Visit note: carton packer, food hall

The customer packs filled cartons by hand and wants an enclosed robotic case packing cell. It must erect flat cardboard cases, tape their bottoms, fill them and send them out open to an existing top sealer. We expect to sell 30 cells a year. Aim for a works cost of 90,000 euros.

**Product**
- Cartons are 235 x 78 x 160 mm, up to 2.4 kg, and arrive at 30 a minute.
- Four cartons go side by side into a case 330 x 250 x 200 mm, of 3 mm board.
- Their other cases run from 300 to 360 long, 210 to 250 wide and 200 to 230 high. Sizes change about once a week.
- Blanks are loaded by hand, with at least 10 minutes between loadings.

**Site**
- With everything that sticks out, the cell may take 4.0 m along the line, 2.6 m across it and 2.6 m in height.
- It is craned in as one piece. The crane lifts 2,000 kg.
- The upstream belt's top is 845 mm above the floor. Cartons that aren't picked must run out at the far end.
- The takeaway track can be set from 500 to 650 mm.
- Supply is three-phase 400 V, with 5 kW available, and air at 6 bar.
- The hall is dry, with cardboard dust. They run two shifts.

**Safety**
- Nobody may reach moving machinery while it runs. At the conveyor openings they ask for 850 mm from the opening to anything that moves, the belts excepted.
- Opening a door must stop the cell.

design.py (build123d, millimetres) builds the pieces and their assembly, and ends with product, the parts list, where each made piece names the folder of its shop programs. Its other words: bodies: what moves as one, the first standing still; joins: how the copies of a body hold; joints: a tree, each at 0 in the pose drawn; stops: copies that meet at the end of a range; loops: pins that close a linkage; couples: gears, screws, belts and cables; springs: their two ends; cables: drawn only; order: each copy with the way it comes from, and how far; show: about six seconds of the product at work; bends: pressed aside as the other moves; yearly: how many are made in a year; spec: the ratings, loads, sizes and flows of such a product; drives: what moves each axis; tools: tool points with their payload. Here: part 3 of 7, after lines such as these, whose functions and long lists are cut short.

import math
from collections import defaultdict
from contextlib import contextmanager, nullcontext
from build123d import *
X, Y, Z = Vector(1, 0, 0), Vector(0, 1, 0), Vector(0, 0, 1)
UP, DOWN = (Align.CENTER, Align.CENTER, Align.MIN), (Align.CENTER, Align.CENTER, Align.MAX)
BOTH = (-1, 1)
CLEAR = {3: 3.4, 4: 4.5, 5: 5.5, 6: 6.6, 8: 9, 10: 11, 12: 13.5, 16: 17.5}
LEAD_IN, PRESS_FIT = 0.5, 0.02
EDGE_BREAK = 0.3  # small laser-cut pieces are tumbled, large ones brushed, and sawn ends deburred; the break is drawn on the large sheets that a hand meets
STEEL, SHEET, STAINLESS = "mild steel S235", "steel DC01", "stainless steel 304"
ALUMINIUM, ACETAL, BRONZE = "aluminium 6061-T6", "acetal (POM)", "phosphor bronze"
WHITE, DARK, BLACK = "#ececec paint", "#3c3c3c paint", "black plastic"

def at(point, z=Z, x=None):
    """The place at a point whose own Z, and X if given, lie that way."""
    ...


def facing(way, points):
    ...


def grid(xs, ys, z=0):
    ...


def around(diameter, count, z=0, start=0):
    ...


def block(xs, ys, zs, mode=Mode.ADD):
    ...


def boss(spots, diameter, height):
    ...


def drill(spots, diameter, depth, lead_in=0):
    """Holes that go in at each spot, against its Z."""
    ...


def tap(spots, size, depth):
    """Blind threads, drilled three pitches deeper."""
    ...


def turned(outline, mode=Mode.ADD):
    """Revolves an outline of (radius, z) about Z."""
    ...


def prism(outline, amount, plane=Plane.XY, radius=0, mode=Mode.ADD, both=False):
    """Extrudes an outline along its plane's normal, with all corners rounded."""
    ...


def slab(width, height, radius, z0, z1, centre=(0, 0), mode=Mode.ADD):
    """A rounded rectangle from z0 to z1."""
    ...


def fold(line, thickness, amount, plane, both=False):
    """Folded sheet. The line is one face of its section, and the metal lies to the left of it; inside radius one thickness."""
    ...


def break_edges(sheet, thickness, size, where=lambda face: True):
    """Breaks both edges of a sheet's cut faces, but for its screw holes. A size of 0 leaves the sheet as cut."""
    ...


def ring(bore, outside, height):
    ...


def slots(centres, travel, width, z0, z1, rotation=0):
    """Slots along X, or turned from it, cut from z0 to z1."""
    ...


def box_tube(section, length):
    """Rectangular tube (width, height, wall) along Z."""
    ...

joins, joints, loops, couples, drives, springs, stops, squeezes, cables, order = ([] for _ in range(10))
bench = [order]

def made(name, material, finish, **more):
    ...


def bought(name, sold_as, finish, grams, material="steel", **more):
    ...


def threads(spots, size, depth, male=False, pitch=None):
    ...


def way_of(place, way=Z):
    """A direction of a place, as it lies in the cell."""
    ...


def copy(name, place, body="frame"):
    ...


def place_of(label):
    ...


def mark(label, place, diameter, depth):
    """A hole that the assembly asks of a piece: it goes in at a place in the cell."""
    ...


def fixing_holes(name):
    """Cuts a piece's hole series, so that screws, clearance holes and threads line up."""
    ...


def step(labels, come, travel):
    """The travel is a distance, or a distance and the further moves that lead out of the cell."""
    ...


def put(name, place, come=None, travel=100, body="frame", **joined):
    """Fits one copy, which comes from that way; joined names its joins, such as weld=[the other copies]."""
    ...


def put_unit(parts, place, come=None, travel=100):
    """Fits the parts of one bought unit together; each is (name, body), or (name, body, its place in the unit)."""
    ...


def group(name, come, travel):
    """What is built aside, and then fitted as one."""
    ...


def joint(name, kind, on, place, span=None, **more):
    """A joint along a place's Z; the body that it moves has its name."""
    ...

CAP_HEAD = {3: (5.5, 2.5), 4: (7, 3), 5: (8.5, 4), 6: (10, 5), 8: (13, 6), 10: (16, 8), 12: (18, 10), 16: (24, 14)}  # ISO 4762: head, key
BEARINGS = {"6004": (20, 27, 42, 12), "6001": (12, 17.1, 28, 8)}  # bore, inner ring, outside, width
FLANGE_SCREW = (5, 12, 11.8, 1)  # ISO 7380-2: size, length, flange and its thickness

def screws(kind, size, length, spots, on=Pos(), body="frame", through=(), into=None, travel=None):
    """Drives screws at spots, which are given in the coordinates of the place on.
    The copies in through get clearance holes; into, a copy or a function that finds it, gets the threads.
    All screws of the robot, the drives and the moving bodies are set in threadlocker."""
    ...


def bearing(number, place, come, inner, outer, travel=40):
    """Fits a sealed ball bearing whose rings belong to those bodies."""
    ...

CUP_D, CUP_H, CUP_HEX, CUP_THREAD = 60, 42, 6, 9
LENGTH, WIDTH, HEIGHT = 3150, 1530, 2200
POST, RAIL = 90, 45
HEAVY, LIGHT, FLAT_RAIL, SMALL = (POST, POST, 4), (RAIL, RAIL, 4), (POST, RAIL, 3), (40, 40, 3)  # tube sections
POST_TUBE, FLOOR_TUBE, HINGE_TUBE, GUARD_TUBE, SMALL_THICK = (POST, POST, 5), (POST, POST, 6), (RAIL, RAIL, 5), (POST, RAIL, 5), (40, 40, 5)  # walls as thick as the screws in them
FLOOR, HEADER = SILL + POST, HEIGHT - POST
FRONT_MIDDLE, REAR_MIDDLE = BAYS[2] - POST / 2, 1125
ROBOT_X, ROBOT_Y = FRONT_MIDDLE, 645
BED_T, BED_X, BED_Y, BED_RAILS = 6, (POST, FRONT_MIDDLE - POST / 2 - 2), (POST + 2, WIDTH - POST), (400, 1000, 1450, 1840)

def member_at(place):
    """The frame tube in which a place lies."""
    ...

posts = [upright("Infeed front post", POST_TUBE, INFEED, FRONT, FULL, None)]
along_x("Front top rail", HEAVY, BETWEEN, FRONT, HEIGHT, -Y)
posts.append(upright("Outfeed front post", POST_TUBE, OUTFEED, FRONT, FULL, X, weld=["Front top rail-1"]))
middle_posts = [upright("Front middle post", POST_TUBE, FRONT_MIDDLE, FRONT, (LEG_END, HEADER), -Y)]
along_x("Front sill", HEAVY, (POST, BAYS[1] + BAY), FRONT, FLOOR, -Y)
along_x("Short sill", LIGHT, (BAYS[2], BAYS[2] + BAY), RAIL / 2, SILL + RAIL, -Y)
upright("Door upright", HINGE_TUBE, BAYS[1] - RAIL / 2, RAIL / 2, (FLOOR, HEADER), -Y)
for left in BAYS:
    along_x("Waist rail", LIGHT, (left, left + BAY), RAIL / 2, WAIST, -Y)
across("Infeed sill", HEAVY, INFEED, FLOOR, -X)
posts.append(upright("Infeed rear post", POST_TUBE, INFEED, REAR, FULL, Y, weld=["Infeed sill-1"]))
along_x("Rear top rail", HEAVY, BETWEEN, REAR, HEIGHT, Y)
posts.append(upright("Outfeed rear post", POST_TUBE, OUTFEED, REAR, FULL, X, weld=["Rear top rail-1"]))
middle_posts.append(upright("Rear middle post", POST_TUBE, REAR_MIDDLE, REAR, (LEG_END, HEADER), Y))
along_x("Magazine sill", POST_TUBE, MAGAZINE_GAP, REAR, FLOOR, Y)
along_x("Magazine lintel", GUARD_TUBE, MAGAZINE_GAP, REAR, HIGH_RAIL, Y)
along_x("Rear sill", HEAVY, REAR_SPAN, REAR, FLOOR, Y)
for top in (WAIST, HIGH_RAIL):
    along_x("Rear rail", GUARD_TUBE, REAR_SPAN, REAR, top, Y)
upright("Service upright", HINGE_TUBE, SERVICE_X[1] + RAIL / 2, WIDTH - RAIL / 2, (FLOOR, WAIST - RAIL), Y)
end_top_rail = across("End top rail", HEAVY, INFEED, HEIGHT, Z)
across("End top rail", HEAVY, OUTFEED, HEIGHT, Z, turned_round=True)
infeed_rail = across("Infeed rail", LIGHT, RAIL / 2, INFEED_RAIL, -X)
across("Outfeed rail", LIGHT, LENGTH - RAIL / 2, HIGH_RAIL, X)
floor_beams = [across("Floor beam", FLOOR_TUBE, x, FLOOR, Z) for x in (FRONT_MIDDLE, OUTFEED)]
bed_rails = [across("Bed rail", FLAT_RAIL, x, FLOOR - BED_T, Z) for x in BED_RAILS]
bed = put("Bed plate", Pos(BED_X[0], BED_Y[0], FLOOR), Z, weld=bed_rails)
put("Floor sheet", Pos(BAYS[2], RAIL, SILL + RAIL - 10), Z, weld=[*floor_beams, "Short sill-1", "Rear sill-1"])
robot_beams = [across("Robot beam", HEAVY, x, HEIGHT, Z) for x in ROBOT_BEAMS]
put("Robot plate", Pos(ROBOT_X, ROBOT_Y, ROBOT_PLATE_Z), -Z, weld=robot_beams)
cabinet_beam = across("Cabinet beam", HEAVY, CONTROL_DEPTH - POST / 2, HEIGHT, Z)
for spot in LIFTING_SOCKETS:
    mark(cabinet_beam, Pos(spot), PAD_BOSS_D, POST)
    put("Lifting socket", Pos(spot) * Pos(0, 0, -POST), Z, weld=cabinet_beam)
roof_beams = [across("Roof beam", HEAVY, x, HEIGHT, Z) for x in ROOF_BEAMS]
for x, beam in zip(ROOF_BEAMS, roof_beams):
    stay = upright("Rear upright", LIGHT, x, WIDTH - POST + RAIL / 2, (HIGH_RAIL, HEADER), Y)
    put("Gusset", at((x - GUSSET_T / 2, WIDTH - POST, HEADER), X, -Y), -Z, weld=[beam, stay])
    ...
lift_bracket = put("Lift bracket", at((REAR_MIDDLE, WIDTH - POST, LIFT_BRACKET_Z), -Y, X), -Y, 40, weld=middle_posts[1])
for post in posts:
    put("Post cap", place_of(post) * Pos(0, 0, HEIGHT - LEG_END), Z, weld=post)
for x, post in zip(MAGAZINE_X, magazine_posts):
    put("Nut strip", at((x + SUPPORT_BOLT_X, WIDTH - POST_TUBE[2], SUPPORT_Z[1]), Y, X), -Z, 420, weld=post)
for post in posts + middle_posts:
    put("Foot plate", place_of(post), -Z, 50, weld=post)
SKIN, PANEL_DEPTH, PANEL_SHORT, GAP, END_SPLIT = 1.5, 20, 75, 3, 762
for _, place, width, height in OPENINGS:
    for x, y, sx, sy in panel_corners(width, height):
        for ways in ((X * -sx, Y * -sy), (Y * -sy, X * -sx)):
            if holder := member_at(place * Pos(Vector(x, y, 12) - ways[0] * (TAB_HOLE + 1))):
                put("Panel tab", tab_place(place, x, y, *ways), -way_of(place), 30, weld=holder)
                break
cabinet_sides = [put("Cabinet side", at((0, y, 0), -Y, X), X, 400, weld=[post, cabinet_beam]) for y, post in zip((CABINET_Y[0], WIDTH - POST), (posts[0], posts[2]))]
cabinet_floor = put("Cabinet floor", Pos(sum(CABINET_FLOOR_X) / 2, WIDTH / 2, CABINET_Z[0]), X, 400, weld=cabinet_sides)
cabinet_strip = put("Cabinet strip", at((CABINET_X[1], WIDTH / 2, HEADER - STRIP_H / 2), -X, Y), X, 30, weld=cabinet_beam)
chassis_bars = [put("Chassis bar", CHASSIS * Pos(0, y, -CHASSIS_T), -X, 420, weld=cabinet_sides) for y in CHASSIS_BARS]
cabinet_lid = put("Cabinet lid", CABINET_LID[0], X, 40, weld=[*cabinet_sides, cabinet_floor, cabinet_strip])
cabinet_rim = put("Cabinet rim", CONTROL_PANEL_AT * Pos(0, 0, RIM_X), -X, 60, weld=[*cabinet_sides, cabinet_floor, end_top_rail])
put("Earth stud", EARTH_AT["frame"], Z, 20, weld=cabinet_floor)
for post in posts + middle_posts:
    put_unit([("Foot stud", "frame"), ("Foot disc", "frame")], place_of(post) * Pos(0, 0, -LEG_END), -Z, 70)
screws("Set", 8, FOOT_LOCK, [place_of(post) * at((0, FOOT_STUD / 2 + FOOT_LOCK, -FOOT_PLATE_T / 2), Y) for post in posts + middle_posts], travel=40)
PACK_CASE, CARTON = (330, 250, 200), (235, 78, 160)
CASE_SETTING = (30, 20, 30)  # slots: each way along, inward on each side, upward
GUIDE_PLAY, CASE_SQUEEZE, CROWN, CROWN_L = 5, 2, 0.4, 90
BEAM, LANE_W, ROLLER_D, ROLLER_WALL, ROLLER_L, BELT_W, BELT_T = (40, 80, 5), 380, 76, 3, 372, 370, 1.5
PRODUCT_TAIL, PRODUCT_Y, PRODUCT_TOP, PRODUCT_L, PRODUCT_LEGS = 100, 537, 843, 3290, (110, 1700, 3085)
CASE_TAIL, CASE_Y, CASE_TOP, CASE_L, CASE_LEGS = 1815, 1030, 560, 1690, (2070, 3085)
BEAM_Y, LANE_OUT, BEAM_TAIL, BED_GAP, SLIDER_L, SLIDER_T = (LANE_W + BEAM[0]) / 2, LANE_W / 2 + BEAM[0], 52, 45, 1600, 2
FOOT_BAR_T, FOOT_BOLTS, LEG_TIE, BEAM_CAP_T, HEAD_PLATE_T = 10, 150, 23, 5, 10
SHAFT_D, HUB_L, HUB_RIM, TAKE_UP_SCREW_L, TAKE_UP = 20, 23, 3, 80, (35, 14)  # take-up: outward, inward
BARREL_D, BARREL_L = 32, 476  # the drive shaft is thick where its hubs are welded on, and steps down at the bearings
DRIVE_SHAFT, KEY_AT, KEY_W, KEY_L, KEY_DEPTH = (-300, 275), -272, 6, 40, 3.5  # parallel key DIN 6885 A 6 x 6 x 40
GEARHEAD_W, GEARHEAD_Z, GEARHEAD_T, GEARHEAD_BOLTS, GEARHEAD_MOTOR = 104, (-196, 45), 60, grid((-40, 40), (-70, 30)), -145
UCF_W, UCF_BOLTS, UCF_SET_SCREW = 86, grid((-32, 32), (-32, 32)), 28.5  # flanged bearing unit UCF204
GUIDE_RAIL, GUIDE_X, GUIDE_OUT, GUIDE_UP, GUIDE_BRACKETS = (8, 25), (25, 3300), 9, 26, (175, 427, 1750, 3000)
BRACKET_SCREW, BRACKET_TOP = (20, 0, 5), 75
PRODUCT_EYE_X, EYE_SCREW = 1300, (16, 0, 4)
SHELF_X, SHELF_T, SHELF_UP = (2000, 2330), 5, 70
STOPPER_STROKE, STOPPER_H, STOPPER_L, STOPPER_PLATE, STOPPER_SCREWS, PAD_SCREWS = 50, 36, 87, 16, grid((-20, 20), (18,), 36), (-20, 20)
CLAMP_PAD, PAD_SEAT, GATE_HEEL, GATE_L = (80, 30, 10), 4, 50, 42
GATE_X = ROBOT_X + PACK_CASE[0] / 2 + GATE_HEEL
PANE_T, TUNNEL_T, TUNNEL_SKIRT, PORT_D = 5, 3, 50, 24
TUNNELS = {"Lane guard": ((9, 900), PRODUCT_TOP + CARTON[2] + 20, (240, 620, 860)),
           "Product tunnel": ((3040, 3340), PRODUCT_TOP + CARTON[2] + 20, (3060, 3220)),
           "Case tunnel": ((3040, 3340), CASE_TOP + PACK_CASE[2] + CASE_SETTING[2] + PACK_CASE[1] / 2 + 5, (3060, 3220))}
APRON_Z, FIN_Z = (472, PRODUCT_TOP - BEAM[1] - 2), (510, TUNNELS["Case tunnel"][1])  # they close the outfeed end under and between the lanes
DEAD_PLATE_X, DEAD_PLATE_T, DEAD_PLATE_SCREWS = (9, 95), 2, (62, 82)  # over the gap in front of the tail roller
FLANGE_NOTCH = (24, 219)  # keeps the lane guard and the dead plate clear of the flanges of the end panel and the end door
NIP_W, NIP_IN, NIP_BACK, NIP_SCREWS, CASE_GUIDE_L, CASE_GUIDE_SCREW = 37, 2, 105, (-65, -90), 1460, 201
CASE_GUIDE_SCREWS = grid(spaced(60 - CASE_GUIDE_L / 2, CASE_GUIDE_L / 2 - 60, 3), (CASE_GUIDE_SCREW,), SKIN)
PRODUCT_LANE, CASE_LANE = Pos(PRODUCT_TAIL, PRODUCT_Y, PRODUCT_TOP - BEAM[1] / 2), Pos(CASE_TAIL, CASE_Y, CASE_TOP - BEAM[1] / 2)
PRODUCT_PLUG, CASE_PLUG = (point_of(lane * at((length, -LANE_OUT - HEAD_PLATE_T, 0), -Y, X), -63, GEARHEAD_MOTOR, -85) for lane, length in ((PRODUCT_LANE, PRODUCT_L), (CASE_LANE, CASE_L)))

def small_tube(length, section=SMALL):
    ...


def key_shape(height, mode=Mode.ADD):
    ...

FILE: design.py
def make_drive_shaft():
    with BuildPart() as shaft:
        with BuildSketch(Plane.XZ) as section:
            ends = [[(0, end), (SHAFT_D / 2 - 0.5, end), (SHAFT_D / 2, end - side * 0.5), (SHAFT_D / 2, side * BARREL_L / 2), (BARREL_D / 2, side * BARREL_L / 2)] for side, end in zip(BOTH, DRIVE_SHAFT)]
            Polygon(*ends[0], *ends[1][::-1], align=None)
            fillet(section.vertices().filter_by(lambda corner: abs(corner.X - SHAFT_D / 2) < 0.01 and abs(abs(corner.Y) - BARREL_L / 2) < 0.01), 2)
        revolve(axis=Axis.Z)
        key_shape(KEY_W, Mode.SUBTRACT)
    return shaft.part


def make_drive_key():
    with BuildPart() as key:
        key_shape(KEY_W)
    return key.part


def make_roller_spacer():
    with BuildPart() as spacer:
        Cylinder(13, (LANE_W - ROLLER_L) / 2 - 0.1, align=UP)
        Cylinder(SHAFT_D / 2 + 0.1, LANE_W, mode=Mode.SUBTRACT)
    return spacer.part


def endless_belt(length, diameter, thickness, width):
    """A band round two wheels whose axes lie along Z, at the origin and along X."""
    with BuildPart() as belt:
        with BuildSketch():
            with Locations((length / 2, 0)):
                SlotCenterToCenter(length, diameter + 2 * thickness)
                SlotCenterToCenter(length, diameter, mode=Mode.SUBTRACT)
        extrude(amount=width / 2, both=True)
    return belt.part


def make_product_belt():
    return endless_belt(PRODUCT_L, ROLLER_D, BELT_T, BELT_W)


def make_case_belt():
    return endless_belt(CASE_L, ROLLER_D, BELT_T, BELT_W)


def make_conveyor_gearmotor():
    with BuildPart() as case:
        slab(GEARHEAD_W, GEARHEAD_Z[1] - GEARHEAD_Z[0], 8, 0, GEARHEAD_T, (0, sum(GEARHEAD_Z) / 2))
        slab(90, 90, 10, -110, 0, (0, GEARHEAD_MOTOR))
        block((-63, -45), (GEARHEAD_MOTOR - 12, GEARHEAD_MOTOR + 12), (-100, -70))
        drill([(0, 0, GEARHEAD_T)], 35.1, GEARHEAD_T)
        drill([(0, 0, 40.1)], 80, 20.2)
        drill([(x, y, GEARHEAD_T) for x, y, _ in GEARHEAD_BOLTS], CLEAR[8], GEARHEAD_T)
    return case.part


def make_conveyor_hollow_shaft():
    with BuildPart() as quill:
        boss([(0, 0, 1)], 35, GEARHEAD_T - 1)
        boss([(0, 0, 20)], 78, 20)
        drill([(0, 0, GEARHEAD_T)], SHAFT_D + 0.04, GEARHEAD_T)
        block((0, SHAFT_D / 2 + 2.8), (-KEY_W / 2, KEY_W / 2), (0, GEARHEAD_T), Mode.SUBTRACT)
    return quill.part


def make_flange_bearing_housing():
    with BuildPart() as housing:
        slab(UCF_W, UCF_W, 11, 0, 12)
        turned([(0, 0), (31, 0), (29, 25.4), (0, 25.4)])
        drill([(0, 0, 25.4)], 29.1, 25.4)
        drill([(x, y, 12) for x, y, _ in UCF_BOLTS], 12, 12)
    return housing.part


def make_flange_bearing_insert():
    with BuildPart() as insert:
        boss([(0, 0, 2.3)], 29, 31)
        drill([(0, 0, 33.3)], SHAFT_D + 0.02, 31)
        drill([at((14.5, 0, UCF_SET_SCREW), X)], 6, 8)
    return insert.part


def make_guide_rail():
    with BuildPart() as rail:
        block((0, GUIDE_X[1] - GUIDE_X[0]), (-GUIDE_RAIL[0] / 2, GUIDE_RAIL[0] / 2), (0, GUIDE_RAIL[1]))
    return rail.part


def make_guide_bracket():
    back = GUIDE_OUT + GUIDE_RAIL[0] / 2
    with BuildPart() as bracket:
        slab(38, 24, 4, 0, BRACKET_SCREW[2], (8, 0))
        prism([(-5, 0), (9, 0), (back + 12, 18), (back + 12, BRACKET_TOP), (2, BRACKET_TOP), (2, 62), (-9, 62), (-9, 18), (-5, 18)], 10, Plane.YZ, both=True)
        block((-10, 10), (-9, back), (GUIDE_UP, GUIDE_UP + GUIDE_RAIL[1] + 2), Mode.SUBTRACT)
        drill([BRACKET_SCREW], CLEAR[5], BRACKET_SCREW[2])
        drill([(0, GUIDE_OUT, BRACKET_TOP)], 6, 24)
    return bracket.part


def make_wing_screw():
    with BuildPart() as screw:
        turned([(0, -28), (2.4, -28), (3, -27.4), (3, 0), (6.5, 0), (5, 8), (0, 8)])
        prism([(-5, 1), (5, 1), (15, 10), (14, 16), (9, 16), (3, 7), (-3, 7), (-9, 16), (-14, 16), (-15, 10)], 1.2, Plane.YZ, both=True)
    return screw.part


def make_photo_eye():
    with BuildPart() as eye:
        slab(32, 20, 2, 0, EYE_SCREW[2], (6, 0))
        slab(20, 20, 2, 0, 21)
        boss([at((0, 10, 13), Y)], 11, 1)
        boss([at((0, -10, 13), -Y)], 8, 6)
        drill([EYE_SCREW], CLEAR[4], EYE_SCREW[2])
    return eye.part


def make_case_guide():
    face = PACK_CASE[1] / 2 + GUIDE_PLAY
    with BuildPart() as guide:
        fold([(face, 60), (face, 20), (LANE_W / 2, 20), (LANE_W / 2, 0), (LANE_OUT, 0)], SKIN, CASE_GUIDE_L / 2, Plane.YZ, both=True)
        slots([(x, y + CASE_SETTING[1] / 2) for x, y, _ in CASE_GUIDE_SCREWS], CASE_SETTING[1], CLEAR[5], 0, SKIN, 90)
    return guide.part


def make_nip_guard():
    """Closes the pocket between the belt's edge and the cheek beside a drive roller."""
    high, corner = BEAM[1] / 2 + 0.2, 17
    with BuildPart() as guard:
        fold([(-NIP_BACK, high), (corner, high), (high, corner), (high, -corner), (corner, -high), (-BED_GAP - 10, -high)], SKIN, NIP_W / 2, Plane.XZ, both=True)
        slots([(x, 0) for x in NIP_SCREWS], 2 * NIP_IN, CLEAR[5], high, high + SKIN, 90)
    return guard.part


def make_dead_plate():
    with BuildPart() as plate:
        block(DEAD_PLATE_X, (-LANE_OUT, LANE_OUT), (0, DEAD_PLATE_T))
        block((0, FLANGE_NOTCH[0]), (FLANGE_NOTCH[1], 2 * LANE_OUT), (-1, DEAD_PLATE_T + 1), Mode.SUBTRACT)
        fixing_holes("Dead plate")
    return plate.part


def make_cylinder_shelf():
    with BuildPart() as shelf:
        fold([(LANE_OUT + SHELF_T, -60), (LANE_OUT + SHELF_T, SHELF_UP), (LANE_W / 2, SHELF_UP)], SHELF_T, SHELF_X[1] - SHELF_X[0], Plane.YZ)
        fixing_holes("Cylinder shelf")
    return shelf.part


STOPPER_RODS = ((-29, 12), (0, 10), (29, 12))


def make_stopper_cylinder():
    with BuildPart() as cylinder:
        block((-41.5, 41.5), (0, STOPPER_L), (0, STOPPER_H))
        for x, d in STOPPER_RODS:
            drill([at((x, 0, STOPPER_H / 2), -Y)], d + 0.06, STOPPER_L - 4)
        block((-10, 10), (12, STOPPER_L - 4), (8, STOPPER_H - 8), Mode.SUBTRACT)
        drill(STOPPER_SCREWS, CLEAR[5], STOPPER_H)
    return cylinder.part


def make_stopper_rods():
    with BuildPart() as rods:
        block((-40, 40), (-STOPPER_PLATE, 10 - STOPPER_PLATE), (3, STOPPER_H - 3))
        for x, d in STOPPER_RODS:
            boss([at((x, 10 - STOPPER_PLATE, STOPPER_H / 2), Y)], d, STOPPER_L - 14 + STOPPER_PLATE)
        block((-9.9, 9.9), (12 + STOPPER_STROKE, STOPPER_L - 4), (8.1, STOPPER_H - 8.1))
        drill([at((x, -STOPPER_PLATE, STOPPER_H / 2), -Y) for x in PAD_SCREWS], 5, 10)
    return rods.part


def make_clamp_pad():
    with BuildPart() as pad:
        slab(*CLAMP_PAD[:2], 4, 0, CLAMP_PAD[2])
        drill(grid(PAD_SCREWS, (0,), CLAMP_PAD[2]), CLEAR[5], CLAMP_PAD[2])
        drill(grid(PAD_SCREWS, (0,), CLAMP_PAD[2]), 10, CLAMP_PAD[2] - PAD_SEAT)
    return pad.part


def make_gate_finger():
    with BuildPart() as finger:
        fold([(-GATE_HEEL, GATE_L), (-GATE_HEEL, 0), (44, 0)], PAD_SEAT, CLAMP_PAD[1] / 2, Plane.XZ, both=True)
        slots([(x, 0) for x in PAD_SCREWS], CASE_SETTING[0], CLEAR[5], 0, PAD_SEAT)  # half the case's setting each way, so that its middle stays under the robot
    return finger.part


def tunnel(name, belt, thickness):
    """A hood whose walls lie on the outside of a conveyor's beams; z = 0 is the beams' top."""
    (left, right), roof, _ = TUNNELS[name]
    fold([(-LANE_OUT, -TUNNEL_SKIRT), (-LANE_OUT, roof - belt), (LANE_OUT, roof - belt), (LANE_OUT, -TUNNEL_SKIRT)], thickness, right - left, Plane.YZ.offset(left))
    fixing_holes(name)


def make_lane_guard():
    with BuildPart() as guard:
        tunnel("Lane guard", PRODUCT_TOP, PANE_T)
        for x in GUIDE_BRACKETS[:2]:
            block((x - 20, x + 20), (-2 * LANE_OUT, 2 * LANE_OUT), (-TUNNEL_SKIRT, BRACKET_TOP + 25), Mode.SUBTRACT)
        block((0, FLANGE_NOTCH[0]), (FLANGE_NOTCH[1], 2 * LANE_OUT), (-2 * TUNNEL_SKIRT, 2 * LANE_OUT), Mode.SUBTRACT)
    return guard.part


def make_bracket_cover():
    """Closes a notch of the lane guard, with a routed pocket over the bracket's back."""
    with BuildPart() as cover:
        block((-35, 35), (-TUNNEL_SKIRT, BRACKET_TOP + 40), (0, 8))
        block((-20, 20), (-TUNNEL_SKIRT, BRACKET_TOP + 25), (0, 3), Mode.SUBTRACT)
    return cover.part


def make_product_tunnel(edge_break=EDGE_BREAK):
    head = PRODUCT_TAIL + PRODUCT_L
    with BuildPart() as hood:
        tunnel("Product tunnel", PRODUCT_TOP, TUNNEL_T)
        block((head - 145, head), (-2 * LANE_OUT, 2 * LANE_OUT), (-TUNNEL_SKIRT, 10), Mode.SUBTRACT)
        break_edges(hood, TUNNEL_T, edge_break)
    return hood.part


def make_case_tunnel(edge_break=EDGE_BREAK):
    with BuildPart() as hood:
        tunnel("Case tunnel", CASE_TOP, TUNNEL_T)
        break_edges(hood, TUNNEL_T, edge_break)
    return hood.part


def make_tunnel_fin():
    with BuildPart() as fin:
        block((PRODUCT_Y + LANE_OUT + TUNNEL_T + 2, CASE_Y - LANE_OUT - TUNNEL_T), FIN_Z, (0, TUNNEL_T))
    return fin.part


def make_outfeed_apron():
    back, face = PRODUCT_LEGS[-1], LENGTH - 2 * SKIN
    with BuildPart() as apron:
        fold([(back, LANE_OUT), (face, LANE_OUT), (face, -LANE_OUT), (back, -LANE_OUT)], SKIN, APRON_Z[1] - APRON_Z[0], Plane.XY.offset(APRON_Z[0]))
        fixing_holes("Outfeed apron")
    return apron.part


def fit_tunnel(name, lane, beams):
    """It is lowered over the lane, and screwed to both beams."""
    hood = put(name, Pos(0, lane.position.Y, lane.position.Z + BEAM[1] / 2), Z, 80)
    kind, size, length, wall = ("Guard", *FLANGE_SCREW[:2], PANE_T) if name == "Lane guard" else ("Button", 5, 8, TUNNEL_T)
    for side, beam in zip(BOTH, beams):
        screws(kind, size, length, facing(Y * side, grid(TUNNELS[name][2], (lane.position.Y + side * (LANE_OUT + wall),), lane.position.Z)), through=[hood], into=beam)
    return hood


def conveyor_ends(lane, length):
    """The seats of the two caps at the tail, and of the front and the rear plate at the head."""
    return [lane * at((-BEAM_TAIL, side * BEAM_Y, 0), -X) for side in BOTH], *(lane * at((length, side * LANE_OUT, 0), Y * side, X) for side in BOTH)


def weld_conveyor(name, lane, length, legs):
    """A bed on legs."""
    height = lane.position.Z - BEAM[1] / 2 - FLOOR
    beams = [put(f"{name} beam", lane * at((BED_GAP, -BEAM_Y, 0), X))]
    beds = [put("Slider bed", lane * Pos(x, 0, 0), Z, weld=beams) for x in range(BED_GAP, length - BED_GAP, SLIDER_L)]
    beams.append(put(f"{name} beam", lane * at((BED_GAP, BEAM_Y, 0), X), Y, weld=beds))
    housings = [put("Take up housing", lane * at((-BEAM_TAIL, side * BEAM_Y, 0), X), -X, weld=beam) for side, beam in zip(BOTH, beams)]
    feet = []
    for x in legs:
        base = Pos(x, lane.position.Y, FLOOR)
        pair = [put(f"{name} leg", base * Pos(0, side * BEAM_Y, FOOT_BAR_T), -Z, weld=above) for side, above in zip(BOTH, housings if x < lane.position.X + BED_GAP else beams)]
        put("Leg tie", base * at((0, -LANE_W / 2, height - LEG_TIE - SMALL[1] / 2), Y), -Z, 60, weld=pair)
        feet.append(put("Foot bar", base, -Z, weld=pair))
    if name == "Product":
        apron, way_out = put("Outfeed apron", Pos(0, PRODUCT_Y, 0), X, weld=pair), at((LENGTH - SKIN, *PRODUCT_PLUG[1:]), X)
        mark(apron, way_out, PORT_D, SKIN)
        put("Port grommet", way_out, X, 20, snap=apron)
    caps, front, rear = conveyor_ends(lane, length)
    for cap, housing in zip(caps, housings):
        put("Beam cap", cap, -X, weld=housing)
    put("Motor plate", front, -Y, weld=beams[0])
    put("Bearing plate", rear, Y, weld=beams[1])
    return beams, housings, feet

def fit_belt(name, lane, length, beams):
    """A tail roller on a screw take-up, and a keyed drive roller."""
    head, tail = f"{name.lower()} belt", f"{name.lower()} tail roller"
    caps, front, rear = conveyor_ends(lane, length)
    idler, driver = lane * at((0, 0, 0), Y, X), lane * at((length, 0, 0), Y, X)
    ends = [at((0, 0, side * ROLLER_L / 2), Z * side) for side in BOTH]
    with group(tail, Z, 100):
        tail_tube = put("Roller tube", idler, body=tail)
        for end in ends:
            hub = put("Tail hub", idler * end, way_of(idler * end), 30, tail, glue=tail_tube)
            _, outer = bearing("6004", idler * end * Rot(180, 0, 0), way_of(idler * end), "frame", tail)
            joins.append([outer, hub, "press"])
    for end in ends:
        put("Roller spacer", idler * end, Z, 70)
    put("Tail axle", idler, -Y, 2 * LANE_OUT + 10)
    screws("Take up", 8, TAKE_UP_SCREW_L, [cap * Pos(0, 0, BEAM_CAP_T) for cap in caps])
    with group(head, X, 100):
        shaft = put("Drive shaft", driver, body=head)
        hubs = [put("Drive hub", driver * ends[0], -Y, 150, head, weld=shaft)]
        drive_tube = put("Roller tube", driver, Y, 480, head, weld=hubs)
        put("Drive hub", driver * ends[1], Y, 150, head, weld=[shaft, drive_tube])
        put("Drive key", driver, X, 10, head)
    put_unit([("Flange bearing housing", "frame"), ("Flange bearing insert", head)], rear * Pos(0, 0, HEAD_PLATE_T), Y, 50)
    screws("Cap", 10, 25, [(x, y, HEAD_PLATE_T + 12) for x, y, _ in UCF_BOLTS], rear)
    screws("Set", 6, 6, [at((SHAFT_D / 2 + 6, 0, HEAD_PLATE_T + UCF_SET_SCREW), X)], rear, head)
    motor = put_unit([("Conveyor gearmotor", "frame"), ("Conveyor hollow shaft", head)], front * Pos(0, 0, HEAD_PLATE_T), -Y, 140)
    screws("Cap", 8, 70, [(x, y, HEAD_PLATE_T + GEARHEAD_T) for x, y, _ in GEARHEAD_BOLTS], front)
    belt = copy(f"{name} belt", idler)
    bench[-1].append({"put": [belt], "in_place": "wound"})  # spliced on the rollers
    for side, beam in zip(BOTH, beams):
        seat = lane * Pos(length, side * BEAM_Y, -0.2)
        put("Nip guard", seat * Pos(0, -side * NIP_IN, 0), X, 160)
        screws("Button", 5, 8, grid(NIP_SCREWS, (0,), BEAM[1] / 2 + 0.2 + SKIN), seat, into=beam)
    joint(head, "hinge", "frame", driver)
    joint(tail, "hinge", "frame", idler)
    couples.append({"follows": tail, "drive": head, "between": [tail_tube, drive_tube], "belt": belt})
    drives.append({"joint": head, "by": motor, "rated": 16, "peak": 24, "speed": 900})


def bolt_down(feet):
    for foot in feet:
        holder = bed if place_of(foot).position.X < BED_X[1] else member_at(place_of(foot) * Pos(0, 0, -2))
        screws("Cap", 6, 16, grid((0,), (-FOOT_BOLTS, FOOT_BOLTS), FOOT_BAR_T), place_of(foot), through=[foot], into=holder)


def photo_eye(place, holder):
    put("Photo eye", place, way_of(place), 10)
    screws("Cap", 4, 10, [EYE_SCREW], place, into=holder)


CASE_EYE = Pos((ROBOT_X + GATE_X) / 2, CASE_Y + BEAM_Y, CASE_TOP + SHELF_UP) * Rot(0, 0, 180)
PRODUCT_EYE = Pos(PRODUCT_EYE_X, PRODUCT_Y - BEAM_Y, PRODUCT_TOP)
with group("product conveyor", X, 3200):
    beams, housings, feet = weld_conveyor("Product", PRODUCT_LANE, PRODUCT_L, PRODUCT_LEGS)
    fit_belt("Product", PRODUCT_LANE, PRODUCT_L, beams)
    dead_plate = put("Dead plate", Pos(0, PRODUCT_Y, PRODUCT_TOP), Z, 20)
    for side, housing in zip(BOTH, housings):
        screws("Button", 5, 8, grid(DEAD_PLATE_SCREWS, (side * BEAM_Y,), DEAD_PLATE_T), place_of(dead_plate), through=[dead_plate], into=housing)
    photo_eye(PRODUCT_EYE, beams[0])
    for side, beam in zip(BOTH, beams):
        seats = [Pos(x, PRODUCT_Y + side * BEAM_Y, PRODUCT_TOP) * Rot(0, 0, 90 - 90 * side) for x in GUIDE_BRACKETS]
        step([copy("Guide bracket", seat) for seat in seats], Z, 20)
        screws("Button", 5, 10, [seat * Pos(BRACKET_SCREW) for seat in seats], into=beam)
        put("Guide rail", Pos(GUIDE_X[0], PRODUCT_Y + side * (BEAM_Y + GUIDE_OUT), PRODUCT_TOP + GUIDE_UP), Y * -side, 40)
        step([copy("Wing screw", seat * Pos(0, GUIDE_OUT, GUIDE_UP + GUIDE_RAIL[1] + 28)) for seat in seats], Z, 30)
    lane_guard = fit_tunnel("Lane guard", PRODUCT_LANE, beams)
    for side in BOTH:
        for x in GUIDE_BRACKETS[:2]:
            put("Bracket cover", at((x, PRODUCT_Y + side * (LANE_OUT + PANE_T), PRODUCT_TOP), Y * side, X * -side), Y * side, 20, glue=lane_guard)
    product_tunnel = fit_tunnel("Product tunnel", PRODUCT_LANE, beams)
bolt_down(feet)


# ---------------------------------------------------------------- case erector

FLAP = PACK_CASE[1] / 2
FOLD_X = (354, 354 + PACK_CASE[0])  # where the opened case stands
FOLD_Y = (CASE_Y - PACK_CASE[1] / 2, CASE_Y + PACK_CASE[1] / 2)
SIDE_PLATE_T, SIDE_PLATE_Y, SIDE_PLATE_Z, SIDE_PLATE_BOLTS = 8, (1000, 1340, WIDTH), (592, 807, 1190), grid((1462, 1508), (730, 945, 1160), 8)
SIDE_PLATE_HOLES = grid((1104, 1141, 1178), (831, 918), SIDE_PLATE_T) + grid((1357, 1405), (610,), SIDE_PLATE_T)
STIFFENER, STIFFENER_L, STIFFENER_Z = 25, 330, 886
OPENER_D, OPENER_R, OPENER_Z, OPENER_Y, OPENER_STUB = 16, 48, 738, (1400, 1010), 40  # it turns the end wall of the blank as that is drawn past
# The top plate holds the case down from the folders to the tape head's second roller. A self-locking screw sets its height on a profile rail
TOP_PLATE_X, TOP_PLATE_W, TOP_PLATE_T, TOP_PLATE_Z, TOP_PLATE_RANGE = (350, 1675), 300, 1.5, CASE_TOP + PACK_CASE[2] + FLAP + 3, (-CASE_SETTING[1], 210)
TOP_SPINE, TOP_SPINE_X, TOP_CARRIER, BACKER_T = (25, 25, 3), (590, 1660), (60, 125, 8), 3
TOP_ARM_Z = TOP_PLATE_Z + TOP_PLATE_T + TOP_SPINE[1] + SMALL[1] / 2
LIFT_H, LIFT_HALF, LIFT_RISE, LIFT_SCREWS, LIFT_TRACK_H = 30, 39, 55, grid((-16, 16), (-18, 18)), 17.5  # profile rail 20
LIFT_AT = at((REAR_MIDDLE, WIDTH - POST, TOP_ARM_Z + LIFT_RISE), -Y, X)
LIFT_STOPS = [end + side * (LIFT_HALF + CAP_HEAD[5][0] / 2) for side, end in zip(BOTH, TOP_PLATE_RANGE)]
LIFT_TRACK_SCREWS, LIFT_OUT, LIFT_SCREW_L = (60, 120, 180), 90, 410
LEAD, JOURNAL_D, JOURNAL_SEAT, LEAD_NUT_D, LEAD_NUT_SCREWS, HANDWHEEL_D, HANDWHEEL_PIN = 4, 14, 22, 28, grid((0,), (-22, 22), 8), 92, 14
STROKE, SLIDE_END, SLIDE_HALF, SLIDE_H, SLIDE_SCREWS, POST_T, POST_OUT = 600, 55, 70, 66, grid((-35, 35), (-16, 16)), 8, 40
SLIDE_BOLTS = grid((-SLIDE_HALF - SLIDE_END / 2, STROKE + SLIDE_HALF + SLIDE_END / 2), (-18, 18), 20)
BOOM, BOOM_SCREWS, PICK_Z, PUSH_Z, PICK_CUPS = (30, 40), grid((-8, 8), (-11, 11)), 680, CASE_TOP + 30, (FOLD_X[0] + 80, FOLD_X[1] - 80)
PICKER, PUSHER = at((192, 700, FLOOR), Z, Y), Pos(385, 720, FLOOR)
PICK_AHEAD, PUSH_AHEAD = FOLD_Y[0] - CUP_H - CUP_HEX - BOOM[0] / 2 - PICKER.position.Y, FOLD_X[0] - 4 - BOOM[0] / 2 - PUSHER.position.X
PICK_BOOM_L, PUSH_BOOM_L, EJECTOR_SCREWS = 410, 370, grid((-30, 30), (0,), 20)
PUSHED_X = [x + STROKE for x in FOLD_X]  # where the pusher leaves the case, with its nose between the side belts
TONGUE_X, TONGUE_T, TONGUE_POST_X, TONGUE_FOOT, TONGUE_BOLTS = (820, 1215), 6, PUSHED_X[0] - 50, 110, grid((0,), (-42, 42), FOOT_BAR_T)  # holds the short flaps up until the long ones close under it
TONGUE_Z = CASE_TOP - 1 - TONGUE_T
NOSE_L, NOSE_DROP = 45, 18  # each edge that a flap meets is turned down
FOLDER_T, FOLDER_GAP, SHORT_ARM, SHORT_REACH, SHORT_FOLDER, LONG_REACH, LONG_FOLDER = 3, 10, 58, 215, 130, 150, 230
SHORT_FOLDER_Y, STAND_SCREWS = 35, (-75, -100)
FOLDER_Z, LONG_FOLDER_X, TABLE_T, SWIVEL_T, STAND_T = CASE_TOP - SHORT_ARM, 930, 6, 50, 5
LONG_ARM = TONGUE_Z - 4 - FOLDER_Z
TABLE_SCREWS, SWIVEL_BOLTS = grid((-16, 16), (0,)), grid((0,), (-70, 25), -SWIVEL_T)
SIDE_BELT_X, SIDE_BELT_W, SIDE_BELT_T, PULLEY_D, PULLEY_H, PULLEY_LIFT = (1225, 1675), 60, 3, 60, 70, 5
SIDE_BELT_Y = PACK_CASE[1] / 2 - CASE_SQUEEZE + SIDE_BELT_T + PULLEY_D / 2
STAND_X, STAND_Y, STAND_FOOT, STAND_BOLTS = (1180, 1740), (60, 235), 55, (75, 190)
STAND_FEET = [(STAND_X[0] - STAND_FOOT + 18, STAND_BOLTS[1]), *((STAND_X[1] + STAND_FOOT - 18, y) for y in STAND_BOLTS)]
RAMP_X, RAMP_DROP, RAMP_Y = (1335, 1415), 29, PACK_CASE[1] / 2 + 15  # it starts under the long flap, and lifts it onto the deck
KEY_NOTCH = (185, (-75, -22))  # in the leg, for a key to the case belt's take-up screw
SIDE_BAR_D, SIDE_BAR_L, SIDE_BAR_FLARE, SIDE_BAR_R, SIDE_BAR_Y, SIDE_BAR_Z, RISER_T = 16, 330, (70, 15), 48, PACK_CASE[1] / 2 + 10, 80, 8  # they square the case on its way to the side belts
COVER_HALF, COVER_Y, COVER_H, COVER_SCREWS = 265, (-26, 56, 79), 84, grid((-200, 200), (70,), SKIN)
SIDE_MOTOR_SHAFT, SIDE_MOTOR_PCD, PULLEY_SCREW_Z, IDLER_D = 15, 94, 18, 12
IDLER_FOOT, IDLER_WASHER = (28, 3), (8.4, 21, 4)
TAPE_HEAD_X, TAPE_HEAD_BOLTS = 1550, grid((-205, 205), (0,), 6)
# At the loading station two blades swing into the case's mouth, and hold its long flaps out as a funnel
SPREADER_X, SPREADER_Y, SPREADER_Z, SPREADER_ARM, SPREADER_REACH, SPREADER_BLADE = 1866, 182, CASE_TOP + PACK_CASE[2] + FLAP, 45, 90, (85, 345)
SPREADER_PLATE_T, SPREADER_POST_L = 6, 340

for name in ("Side plate", "Opening rail", "Top arm", "Top carrier", "Folder stand", "Front belt stand", "Rear belt stand", "Belt backer", "Side bar", "Side bar riser", "Spreader post", "Spreader plate"):
    made(name, STEEL, DARK)
for name in ("Picker post", "Pusher post"):
    made(name, "structural steel S355", DARK)  # S355MC, which bends at a radius of one thickness
made("Belt cover", SHEET, "#e0b818 paint")
for name in ("Top plate", "Top spine", "Flap tongue", "Tongue post", "Tongue foot", "Short flap plate", "Leading flap plate", "Front flap plate", "Rear flap plate", "Front spreader", "Rear spreader",
             "Idler stud", "Idler spacer", "Idler sleeve"):
    made(name, STAINLESS, "stainless steel")
for name in ("Stiffener", "Picker boom", "Pusher boom", "Drive pulley", "Idler pulley"):
    made(name, ALUMINIUM, "aluminium")
SLIDE = f"guided rodless air cylinder, bore 32, stroke {STROKE}, 6 bar, cushioned, with flow controls and two position switches"
SWIVEL = "rotary air actuator with table, rack and pinion, 90 degrees, 7 N m at 6 bar, with two position switches"
SIDE_MOTOR = "brushless gear motor 60 W, 230 V, 30 to 1, 5 N m, 100 rpm"
TAPE_HEAD = "bottom tape head for 48 mm tape on a 76 mm core, with reel brake, linked sprung rollers and a sprung knife"
bought("Slide cylinder", SLIDE, "aluminium", 3900, "aluminium")
bought("Slide carriage", SLIDE, "aluminium", 900, "aluminium", threads=threads([(x, y, SLIDE_H) for x, y, _ in SLIDE_SCREWS], 6, 9))
bought("Swivel body", SWIVEL, "aluminium", 1500, "aluminium", threads=threads(facing(-Z, SWIVEL_BOLTS), 8, 14))
bought("Swivel table", SWIVEL, "bright steel", 500, threads=threads(TABLE_SCREWS, 6, 9))
bought("Side belt motor", SIDE_MOTOR, "#2a2a2a paint", 1900, "aluminium", threads=threads(around(SIDE_MOTOR_PCD, 4), 6, 12))
bought("Side belt motor shaft", SIDE_MOTOR, "bright steel", 320)
bought("Side belt", f"endless rough-top belt {SIDE_BELT_W} x {2 * (SIDE_BELT_X[1] - SIDE_BELT_X[0]) + math.pi * PULLEY_D:.0f} x {SIDE_BELT_T}", "#2f6b3c plastic", 220, "rubber", flexible=True)
for name, grams in (("frame", 3200), ("front arm", 210), ("rear arm", 210), ("link", 150), ("knife", 170)):
    bought(f"Tape head {name}", TAPE_HEAD, "zinc steel", grams)
for name in ("arm spring", "knife spring"):
    bought(f"Tape head {name}", TAPE_HEAD, "bright steel", 10, "spring steel")
bought("Tape head roller", TAPE_HEAD, "#c87820 plastic", 60, "polyurethane")
bought("Tape roll", TAPE_HEAD, "#b08850 plastic", 900, "pp")
bought("Vacuum ejector", "vacuum ejector with silencer and vacuum switch, 6 bar, 60 l/min, two 8 mm ports", BLACK, 110, "pa6")
bought("Idler washer", "heavy washer DIN 7349 M8", "zinc steel", 9)
LIFT_TRACK = f"profile rail and carriage 20, standard, {LIFT_STOPS[1] - LIFT_STOPS[0] + 20:.0f} long"
LIFT_SCREW = f"trapezoidal lead screw Tr20 x {LEAD} x {LIFT_SCREW_L} with a machined end and bronze flange nut"
bought("Lift track", LIFT_TRACK, "bright steel", 745)
bought("Lift carriage", LIFT_TRACK, "bright steel", 300, threads=threads([(x, y, LIFT_H) for x, y, _ in LIFT_SCREWS], 5, 6))
bought("Lift screw", LIFT_SCREW, "bright steel", 900)
bought("Lift nut", LIFT_SCREW, "brass", 170, "bronze")
bought("Handwheel", f"spoked handwheel {HANDWHEEL_D}, bore {JOURNAL_D}, with revolving handle", BLACK, 170, "pa6")
made("Journal bush", BRONZE, "bronze")


def make_side_plate():
    (tip, knee, back), (foot, low, top) = SIDE_PLATE_Y, SIDE_PLATE_Z
    with BuildPart() as plate:
        prism([(back, foot), (back, top), (tip, top), (tip, low), (knee, low), (knee, foot)], SIDE_PLATE_T, radius=5)
        drill(SIDE_PLATE_HOLES, CLEAR[8], SIDE_PLATE_T)
        fixing_holes("Side plate")
    return plate.part


def make_stiffener():
    with BuildPart() as bar:
        Box(STIFFENER_L, STIFFENER, STIFFENER, align=DOWN)
        fixing_holes("Stiffener")
    return bar.part


def opener_line():
    run = FOLD_X[0] - OPENER_D / 2 - 4 - POST - SIDE_PLATE_T
    return [(0, 0), (OPENER_STUB, 0), (run, OPENER_STUB - run), (run, OPENER_Y[1] - OPENER_Y[0])]


def make_opening_rail():
    with BuildPart() as rail:
        with BuildLine():
            FilletPolyline(*opener_line(), radius=OPENER_R)
        with BuildSketch(Plane.YZ):
            Circle(OPENER_D / 2)
        sweep()
    return rail.part


def make_top_arm():
    with BuildPart() as arm:
        box_tube(SMALL_THICK, WIDTH - POST - LIFT_H - TOP_CARRIER[2] - CASE_Y + TOP_SPINE[0])
        fixing_holes("Top arm")
    return arm.part


def make_top_carrier():
    width, height, thickness = TOP_CARRIER
    with BuildPart() as carrier:
        slab(width, height, 5, 0, thickness, (0, height / 2 - LIFT_RISE - SMALL[1] / 2 - 10))
        fixing_holes("Top carrier")
    return carrier.part


def make_top_spine():
    return small_tube(TOP_SPINE_X[1] - TOP_SPINE_X[0], TOP_SPINE)


def make_top_plate():
    half = TOP_PLATE_W / 2
    with BuildPart() as plate:
        fold([(-half, 18), (-half, 0), (half, 0), (half + 40, 20)], TOP_PLATE_T, TOP_PLATE_X[1] - TOP_PLATE_X[0], Plane.YZ)
    return plate.part


def make_lift_track():
    half = [(10, 0), (10, 9), (7.3, 11), (10, 14), (10, LIFT_TRACK_H)]
    with BuildPart() as track:
        prism(half + [(-x, z) for x, z in half[::-1]], LIFT_STOPS[0] - LIFT_STOPS[1] - 20, Plane.XZ.offset(10 - LIFT_STOPS[0]))
        drill(grid((0,), (*LIFT_STOPS, *LIFT_TRACK_SCREWS), LIFT_TRACK_H), 6, LIFT_TRACK_H)
        drill(grid((0,), LIFT_TRACK_SCREWS, LIFT_TRACK_H), 9.5, 8.5)
    return track.part


def make_lift_carriage():
    side = [(10.05, 4.6), (10.05, 9), (7.38, 11), (10.05, 14), (10.05, LIFT_TRACK_H + 0.05)]
    with BuildPart() as carriage:
        prism([(22, LIFT_H), (22, 4.6), *side, *[(-x, z) for x, z in side[::-1]], (-22, 4.6), (-22, LIFT_H)], LIFT_HALF, Plane.XZ, both=True)
        drill([(x, y, LIFT_H) for x, y, _ in LIFT_SCREWS], 5, 6)
    return carriage.part


def make_lift_bracket():
    with BuildPart() as bracket:
        box_tube(SMALL_THICK, LIFT_OUT + 25)
        fixing_holes("Lift bracket")
    return bracket.part


def make_lift_screw():
    """It stands on its shoulder at z = 0."""
    r, wheel = JOURNAL_D / 2 - 0.02, -SMALL[1] - 3.1
    with BuildPart() as screw:
        turned([(0, wheel - 30), (r, wheel - 30), (r, 0), (10, 0), (10, LIFT_SCREW_L - 2), (8, LIFT_SCREW_L), (0, LIFT_SCREW_L)])
        drill([at((r, 0, wheel - HANDWHEEL_PIN), X)], 4, JOURNAL_D)
    return screw.part


def make_lift_nut():
    return make_lead_nut()


def make_slide_cylinder():
    near, far = -SLIDE_HALF, STROKE + SLIDE_HALF
    with BuildPart() as cylinder:
        block((near, far), (-25, 25), (0, 44))
        block((near, far), (-12, 12), (44, 48))
        block((near, far), (-18, 18), (48, 53))
        for end, side in ((near, -1), (far, 1)):
            block((end, end + side * SLIDE_END), (-27, 27), (0, 62))
        drill([(x, y, 62) for x, y, _ in SLIDE_BOLTS], 11, 42)
        drill(SLIDE_BOLTS, 7, 20)  # ISO 273 coarse, as the two ends lie 795 apart
    return cylinder.part


def make_slide_carriage():
    with BuildPart() as carriage:
        block((-SLIDE_HALF, SLIDE_HALF), (-30, 30), (44.5, SLIDE_H))
        block((-SLIDE_HALF, SLIDE_HALF), (-12.5, 12.5), (44, 48), Mode.SUBTRACT)
        block((-SLIDE_HALF, SLIDE_HALF), (-18.05, 18.05), (47.95, 53.05), Mode.SUBTRACT)
        drill([(x, y, SLIDE_H) for x, y, _ in SLIDE_SCREWS], 6, 9)
    return carriage.part


def carriage_post(name, hand, ahead, height):
    """An angle on a carriage, whose upright leans to the end of a boom."""
    height -= FLOOR + SLIDE_H
    with BuildPart() as post:
        fold([(-hand * 30, 0), (hand * POST_OUT, 0), (hand * POST_OUT, 30)][::hand], POST_T, 50, Plane.YZ, both=True)
        prism([(-50, 20), (50, 20), (50, 30), (ahead + 30, height - 25), (ahead + 30, height + 25), (ahead - 30, height + 25), (ahead - 30, height - 25), (-50, 30)],
              hand * POST_T, Plane.XZ.offset(-hand * POST_OUT))
        fixing_holes(name)
    return post.part


def make_picker_post():
    return carriage_post("Picker post", -1, PICK_AHEAD, PICK_Z)


def make_pusher_post():
    return carriage_post("Pusher post", 1, PUSH_AHEAD, PUSH_Z)


def boom(name, length):
    with BuildPart() as bar:
        Box(*BOOM, length, align=UP)
        tap(facing(-Z, BOOM_SCREWS), 6, 16)
        fixing_holes(name)
    return bar.part


def make_picker_boom():
    return boom("Picker boom", PICK_BOOM_L)


def make_pusher_boom():
    return boom("Pusher boom", PUSH_BOOM_L)


def make_vacuum_ejector():
    with BuildPart() as ejector:
        slab(76, 36, 3, 0, 20)
        boss([at((-38, 0, 10), -X)], 16, 30)
        boss(facing(Y, grid((-14, 14), (18,), 10)) + facing(-Y, [(0, -18, 10)]), 14, 8)
        drill(facing(Y, grid((-14, 14), (26,), 10)) + facing(-Y, [(0, -26, 10)]), 8.2, 14)
        drill(EJECTOR_SCREWS, CLEAR[4], 20)
    return ejector.part


def make_swivel_body():
    with BuildPart() as body:
        slab(80, 150, 5, -SWIVEL_T, -TABLE_T - 0.1, (0, -25))
        drill([(0, 0, 0)], 44.1, 35.1)
        drill([(0, 0, -14.9)], 52.1, 20.2)
        drill(facing(-Z, SWIVEL_BOLTS), 8, 14)
    return body.part


def make_swivel_table():
    with BuildPart() as table:
        turned([(0, 0), (28, 0), (28, -TABLE_T), (22, -TABLE_T), (22, -15), (26, -15), (26, -35), (0, -35)])
        drill(TABLE_SCREWS, 6, 9)
    return table.part


def make_folder_stand():
    back, foot = -SWIVEL_T - STAND_T, FLOOR - FOLDER_Z
    with BuildPart() as stand:
        fold([(foot, back - 58), (foot, -SWIVEL_T), (45, -SWIVEL_T)][::-1], STAND_T, 40, Plane.YZ, both=True)
        with BuildSketch(Plane.XZ.offset(-foot)):
            with Locations(*((0, z) for z in STAND_SCREWS)):
                SlotCenterToCenter(2 * CASE_SETTING[0], CLEAR[6])
        extrude(amount=-STAND_T, mode=Mode.SUBTRACT)
        fixing_holes("Folder stand")
    return stand.part


def flap_plate(length, arm, reach, hand, nose=False):
    """A cheek on the actuator's table, and a plate that hangs beside the flap."""
    with BuildPart() as plate:
        fold([(-hand * 28, 0), (hand * arm, 0), (hand * arm, length)][::hand], FOLDER_T, 25, Plane.XZ, both=True)
        if nose:
            fold([(arm - NOSE_DROP, -reach), (arm, NOSE_L - reach), (arm, 0)], FOLDER_T, length - 12, Plane.XY.offset(12))
        else:
            block((hand * arm, hand * (arm - FOLDER_T)), (-reach, 0), (12, length))
        drill([(x, y, FOLDER_T) for x, y, _ in TABLE_SCREWS], CLEAR[6], FOLDER_T)
    return plate.part


def spreader(hand):
    """A cheek, a spine that passes outside the short flap, and a blade that reaches into the case."""
    with BuildPart() as blade:
        fold([(-hand * 28, 0), (hand * SPREADER_ARM, 0), (hand * SPREADER_ARM, SPREADER_BLADE[1])][::hand], FOLDER_T, 38, Plane.XZ.offset(-12))
        block((hand * SPREADER_ARM, hand * (SPREADER_ARM - FOLDER_T)), (-SPREADER_REACH, 0), SPREADER_BLADE)
        drill([(x, y, FOLDER_T) for x, y, _ in TABLE_SCREWS], CLEAR[6], FOLDER_T)
    return blade.part


def make_front_spreader():
    return spreader(1)


def make_rear_spreader():
    return spreader(-1)


def make_spreader_post():
    return small_tube(SPREADER_POST_L)


def make_spreader_plate():
    rise = CASE_SETTING[2]
    with BuildPart() as plate:
        slab(70, 125 + rise, 5, -SPREADER_PLATE_T / 2, SPREADER_PLATE_T / 2, (13, (rise - 45) / 2))
        slots([(x, y + rise / 2) for x, y, _ in SWIVEL_BOLTS], rise, CLEAR[8], -SPREADER_PLATE_T, SPREADER_PLATE_T, 90)
    return plate.part


def make_leading_flap_plate():
    return flap_plate(SHORT_FOLDER, SHORT_ARM, SHORT_REACH, 1, nose=True)


def make_short_flap_plate():
    return flap_plate(SHORT_FOLDER, SHORT_ARM, SHORT_REACH, 1)


def make_front_flap_plate():
    return flap_plate(LONG_FOLDER, LONG_ARM, LONG_REACH, 1)


def make_rear_flap_plate():
    return flap_plate(LONG_FOLDER, LONG_ARM, LONG_REACH, -1)


def make_tongue_foot():
    with BuildPart() as foot:
        Box(SMALL[0], TONGUE_FOOT, FOOT_BAR_T, align=UP)
        drill(TONGUE_BOLTS, CLEAR[6], FOOT_BAR_T)
    return foot.part


def make_tongue_post():
    return small_tube(TONGUE_Z - FLOOR - FOOT_BAR_T)


def make_flap_tongue():
    with BuildPart() as tongue:
        fold([(TONGUE_X[0], -NOSE_DROP), (TONGUE_X[0] + NOSE_L, 0), (TONGUE_X[1], 0)], TONGUE_T, SMALL[1] / 2, Plane.XZ, both=True)
    return tongue.part


def belt_stand(name, side):
    """A deck on two legs. Its feet are slotted across for the case's width, and its top along for the belt's tension.
    The nose is cut away outside the hanging long flap, and behind it the deck is turned down as a ramp."""
    (left, right), (near, far), foot = STAND_X, STAND_Y, FLOOR - CASE_TOP + STAND_T
    line = [(right + STAND_FOOT, foot), (right, foot), (right, 0), (left, 0), (left, foot), (left - STAND_FOOT, foot)]
    with BuildPart() as stand:
        fold(line, STAND_T, (far - near) / 2, Plane.XZ.offset(-side * (near + far) / 2), both=True)
        with BuildSketch():
            with Locations((SIDE_BELT_X[0], side * SIDE_BELT_Y)):
                SlotCenterToCenter(16, CLEAR[8])
            with Locations(*((x, side * y) for x, y in STAND_FEET)):
                SlotCenterToCenter(2 * CASE_SETTING[1], CLEAR[6], rotation=90)
        extrude(amount=FLOOR - CASE_TOP, mode=Mode.SUBTRACT)
        block((left - STAND_FOOT, RAMP_X[1] + 10), (side * near, side * RAMP_Y), (FLOOR - CASE_TOP, 0), Mode.SUBTRACT)
        edge = RAMP_Y - STAND_T
        fold([(RAMP_X[1] + 20, 0), (RAMP_X[1], 0), (RAMP_X[0], -RAMP_DROP)], STAND_T, (edge - near) / 2, Plane.XZ.offset(-side * (near + edge) / 2), both=True)
        block((right - STAND_T, right), (side * KEY_NOTCH[0], side * far), KEY_NOTCH[1], Mode.SUBTRACT)
        drill([(SIDE_BELT_X[1], side * SIDE_BELT_Y, 0)], 22, STAND_T)
        fixing_holes(name)
    return stand.part


def make_front_belt_stand():
    return belt_stand("Front belt stand", -1)


def make_rear_belt_stand():
    return belt_stand("Rear belt stand", 1)


def side_bar_line():
    flare, angle = SIDE_BAR_FLARE[0], math.radians(SIDE_BAR_FLARE[1])
    return [(0, 0), (SIDE_BAR_L, 0), (SIDE_BAR_L + flare * math.cos(angle), flare * math.sin(angle))]


def make_side_bar():
    with BuildPart() as bar:
        with BuildLine():
            FilletPolyline(*side_bar_line(), radius=SIDE_BAR_R)
        with BuildSketch(Plane.YZ):
            Circle(SIDE_BAR_D / 2)
        sweep()
    return bar.part


def make_side_bar_riser():
    inner, outer, top = SIDE_BAR_Y - SIDE_BAR_D / 2 + 1, RAMP_Y + 45, SIDE_BAR_Z + 15
    with BuildPart() as riser:
        prism([(RAMP_Y, -70), (outer, -70), (outer, 0), (inner + 30, top), (inner, top), (inner, 40), (RAMP_Y, 10)], RISER_T / 2, radius=3, both=True)
    return riser.part


def make_belt_backer():
    face = PULLEY_D / 2 - 0.3
    with BuildPart() as backer:
        fold([(-face, PULLEY_LIFT + PULLEY_H), (-face, 0), (0, 0)], BACKER_T, (SIDE_BELT_X[1] - SIDE_BELT_X[0]) / 2 - 60, Plane.YZ, both=True)
    return backer.part


def make_belt_cover():
    """A hood over both pulleys and the returning run."""
    (front, back, foot), end = COVER_Y, COVER_HALF + SKIN
    with BuildPart() as cover:
        fold([(front, COVER_H), (back, COVER_H), (back, 0), (foot, 0)], SKIN, COVER_HALF, Plane.YZ, both=True)
        fold([(-end, 5), (-end, COVER_H), (end, COVER_H), (end, 5)], SKIN, back + 10 - SKIN, Plane.XZ.offset(SKIN - back))
        drill(COVER_SCREWS, CLEAR[5], SKIN)
    return cover.part


def make_side_belt_motor():
    with BuildPart() as motor:
        with BuildSketch():
            RectangleRounded(80, 80, 6, rotation=45)
        extrude(amount=-110)
        boss([at((0, 0, -110), -Z)], 74, 25)
        drill([(0, 0, 0)], SIDE_MOTOR_SHAFT + 0.06, 50)
        drill([(0, 0, -14.9)], 52, 15.2)
        drill(around(SIDE_MOTOR_PCD, 4), 6, 12)
    return motor.part


def make_side_belt_motor_shaft():
    with BuildPart() as shaft:
        boss([(0, 0, -49)], SIDE_MOTOR_SHAFT - 0.02, 90)
        boss([(0, 0, -30)], 50, 15)
        block((SIDE_MOTOR_SHAFT / 2 - 1, SIDE_MOTOR_SHAFT), (-10, 10), (15, 41), Mode.SUBTRACT)
    return shaft.part


def pulley():
    r, rim = PULLEY_D / 2, (PULLEY_H - SIDE_BELT_W) / 2 - 1
    turned([(0, 0), (r + 2, 0), (r + 2, rim - 2), (r, rim), (r, PULLEY_H - rim), (r + 2, PULLEY_H - rim + 2), (r + 2, PULLEY_H), (0, PULLEY_H)])


def make_drive_pulley():
    with BuildPart() as part:
        pulley()
        drill([at((0, 0, 0), -Z)], SIDE_MOTOR_SHAFT, PULLEY_H, LEAD_IN)
        drill([at((PULLEY_D / 2, 0, PULLEY_SCREW_Z), X)], 6, PULLEY_D / 2)
    return part.part


def make_idler_pulley():
    _, _, outside, width = BEARINGS["6001"]
    with BuildPart() as part:
        pulley()
        drill([(0, 0, PULLEY_H)], outside - 4, PULLEY_H)
        drill([at((0, 0, 0), -Z)], outside - PRESS_FIT, width, LEAD_IN)
        drill([(0, 0, PULLEY_H)], outside - PRESS_FIT, width + 0.5, LEAD_IN)  # deeper than its bearing, which the sleeve alone spaces
    return part.part


def make_idler_stud():
    """It ends short of the deck, so that its screw clamps the inner rings, the sleeve and the spacer."""
    r, top = IDLER_D / 2, PULLEY_LIFT + PULLEY_H
    with BuildPart() as stud:
        turned([(0, 1), (r - 0.3, 1), (r, 1.3), (r, top), (8.5, top), (8.5, top + 3.5), (8, top + 4), (0, top + 4)])
        tap([at((0, 0, 1), -Z)], 8, 18)
    return stud.part


def make_idler_spacer():
    with BuildPart() as spacer:
        Cylinder(8.5, PULLEY_LIFT, align=UP)
        Cylinder(IDLER_FOOT[0] / 2, IDLER_FOOT[1], align=UP)
        drill([(0, 0, PULLEY_LIFT)], IDLER_D + 0.1, PULLEY_LIFT)
    return spacer.part


def make_idler_sleeve():
    return ring(IDLER_D + 0.1, 17, PULLEY_H - 2 * BEARINGS["6001"][3])


def make_idler_washer():
    return ring(*IDLER_WASHER)


def make_side_belt():
    return endless_belt(SIDE_BELT_X[1] - SIDE_BELT_X[0], PULLEY_D, SIDE_BELT_T, SIDE_BELT_W)


# The tape head is open to the rear, where its roll slides off. Its rollers stand 60 in the case's way: the first lays the tape on the leading wall and draws
# the second down by a link, the case's bottom holds the knife down, and behind the case the knife cuts and the second roller wipes the tail up.
TAPE_REEL, TAPE_PLATE_Y, CRANK_Y, LINK_Y, TAPE_SPRING_Y = (-80, 120), (-38, -34), (-46, -39), (-52, -47), -58
TAPE_PIVOT, TAPE_ARM, TAPE_LEAN, TAPE_SWING, TAPE_CRANK, CRANK_W, CRANK_LEANS = (160, 240), 100, 15, 56, 30, 14, (141.4, 17.4)
KNIFE_PIVOT, KNIFE_CRANK, KNIFE_SWING, TAPE_ANCHORS = (-110, 270), 25, 14, ((-50, 200), (-45, 262))


def leaning(start, length, angle):
    """The point so far from a start in (x, z), at an angle from upright toward +X."""
    return start[0] + length * math.sin(math.radians(angle)), start[1] + length * math.cos(math.radians(angle))


TAPE_PIVOTS = [(side * TAPE_PIVOT[0], TAPE_PIVOT[1]) for side in BOTH]
TAPE_ROLLERS = [leaning(pivot, TAPE_ARM, -side * TAPE_LEAN) for side, pivot in zip(BOTH, TAPE_PIVOTS)]
CRANK_PINS = [leaning(pivot, TAPE_CRANK, lean) for pivot, lean in zip(TAPE_PIVOTS, CRANK_LEANS)]
KNIFE_PIN = leaning(KNIFE_PIVOT, KNIFE_CRANK, 180)
TAPE_SPRINGS = {"arm spring": (TAPE_ANCHORS[0], CRANK_PINS[0], "tape front arm"), "knife spring": (TAPE_ANCHORS[1], KNIFE_PIN, "tape knife")}


def cross_pins(spots, diameter, ys, mode=Mode.ADD):
    """Round bars along Y, at spots in (x, z)."""
    with Locations(*(at((x, ys[0], z), Y) for x, z in spots)):
        Cylinder(diameter / 2, ys[1] - ys[0], align=UP, mode=mode)


def lever(start, end, width, ys):
    with BuildSketch(Plane.XZ.offset(-ys[0]), mode=Mode.PRIVATE) as outline:
        SlotCenterPoint(tuple((a + b) / 2 for a, b in zip(start, end)), end, width)
    extrude(outline.sketch, ys[1] - ys[0], dir=Y)
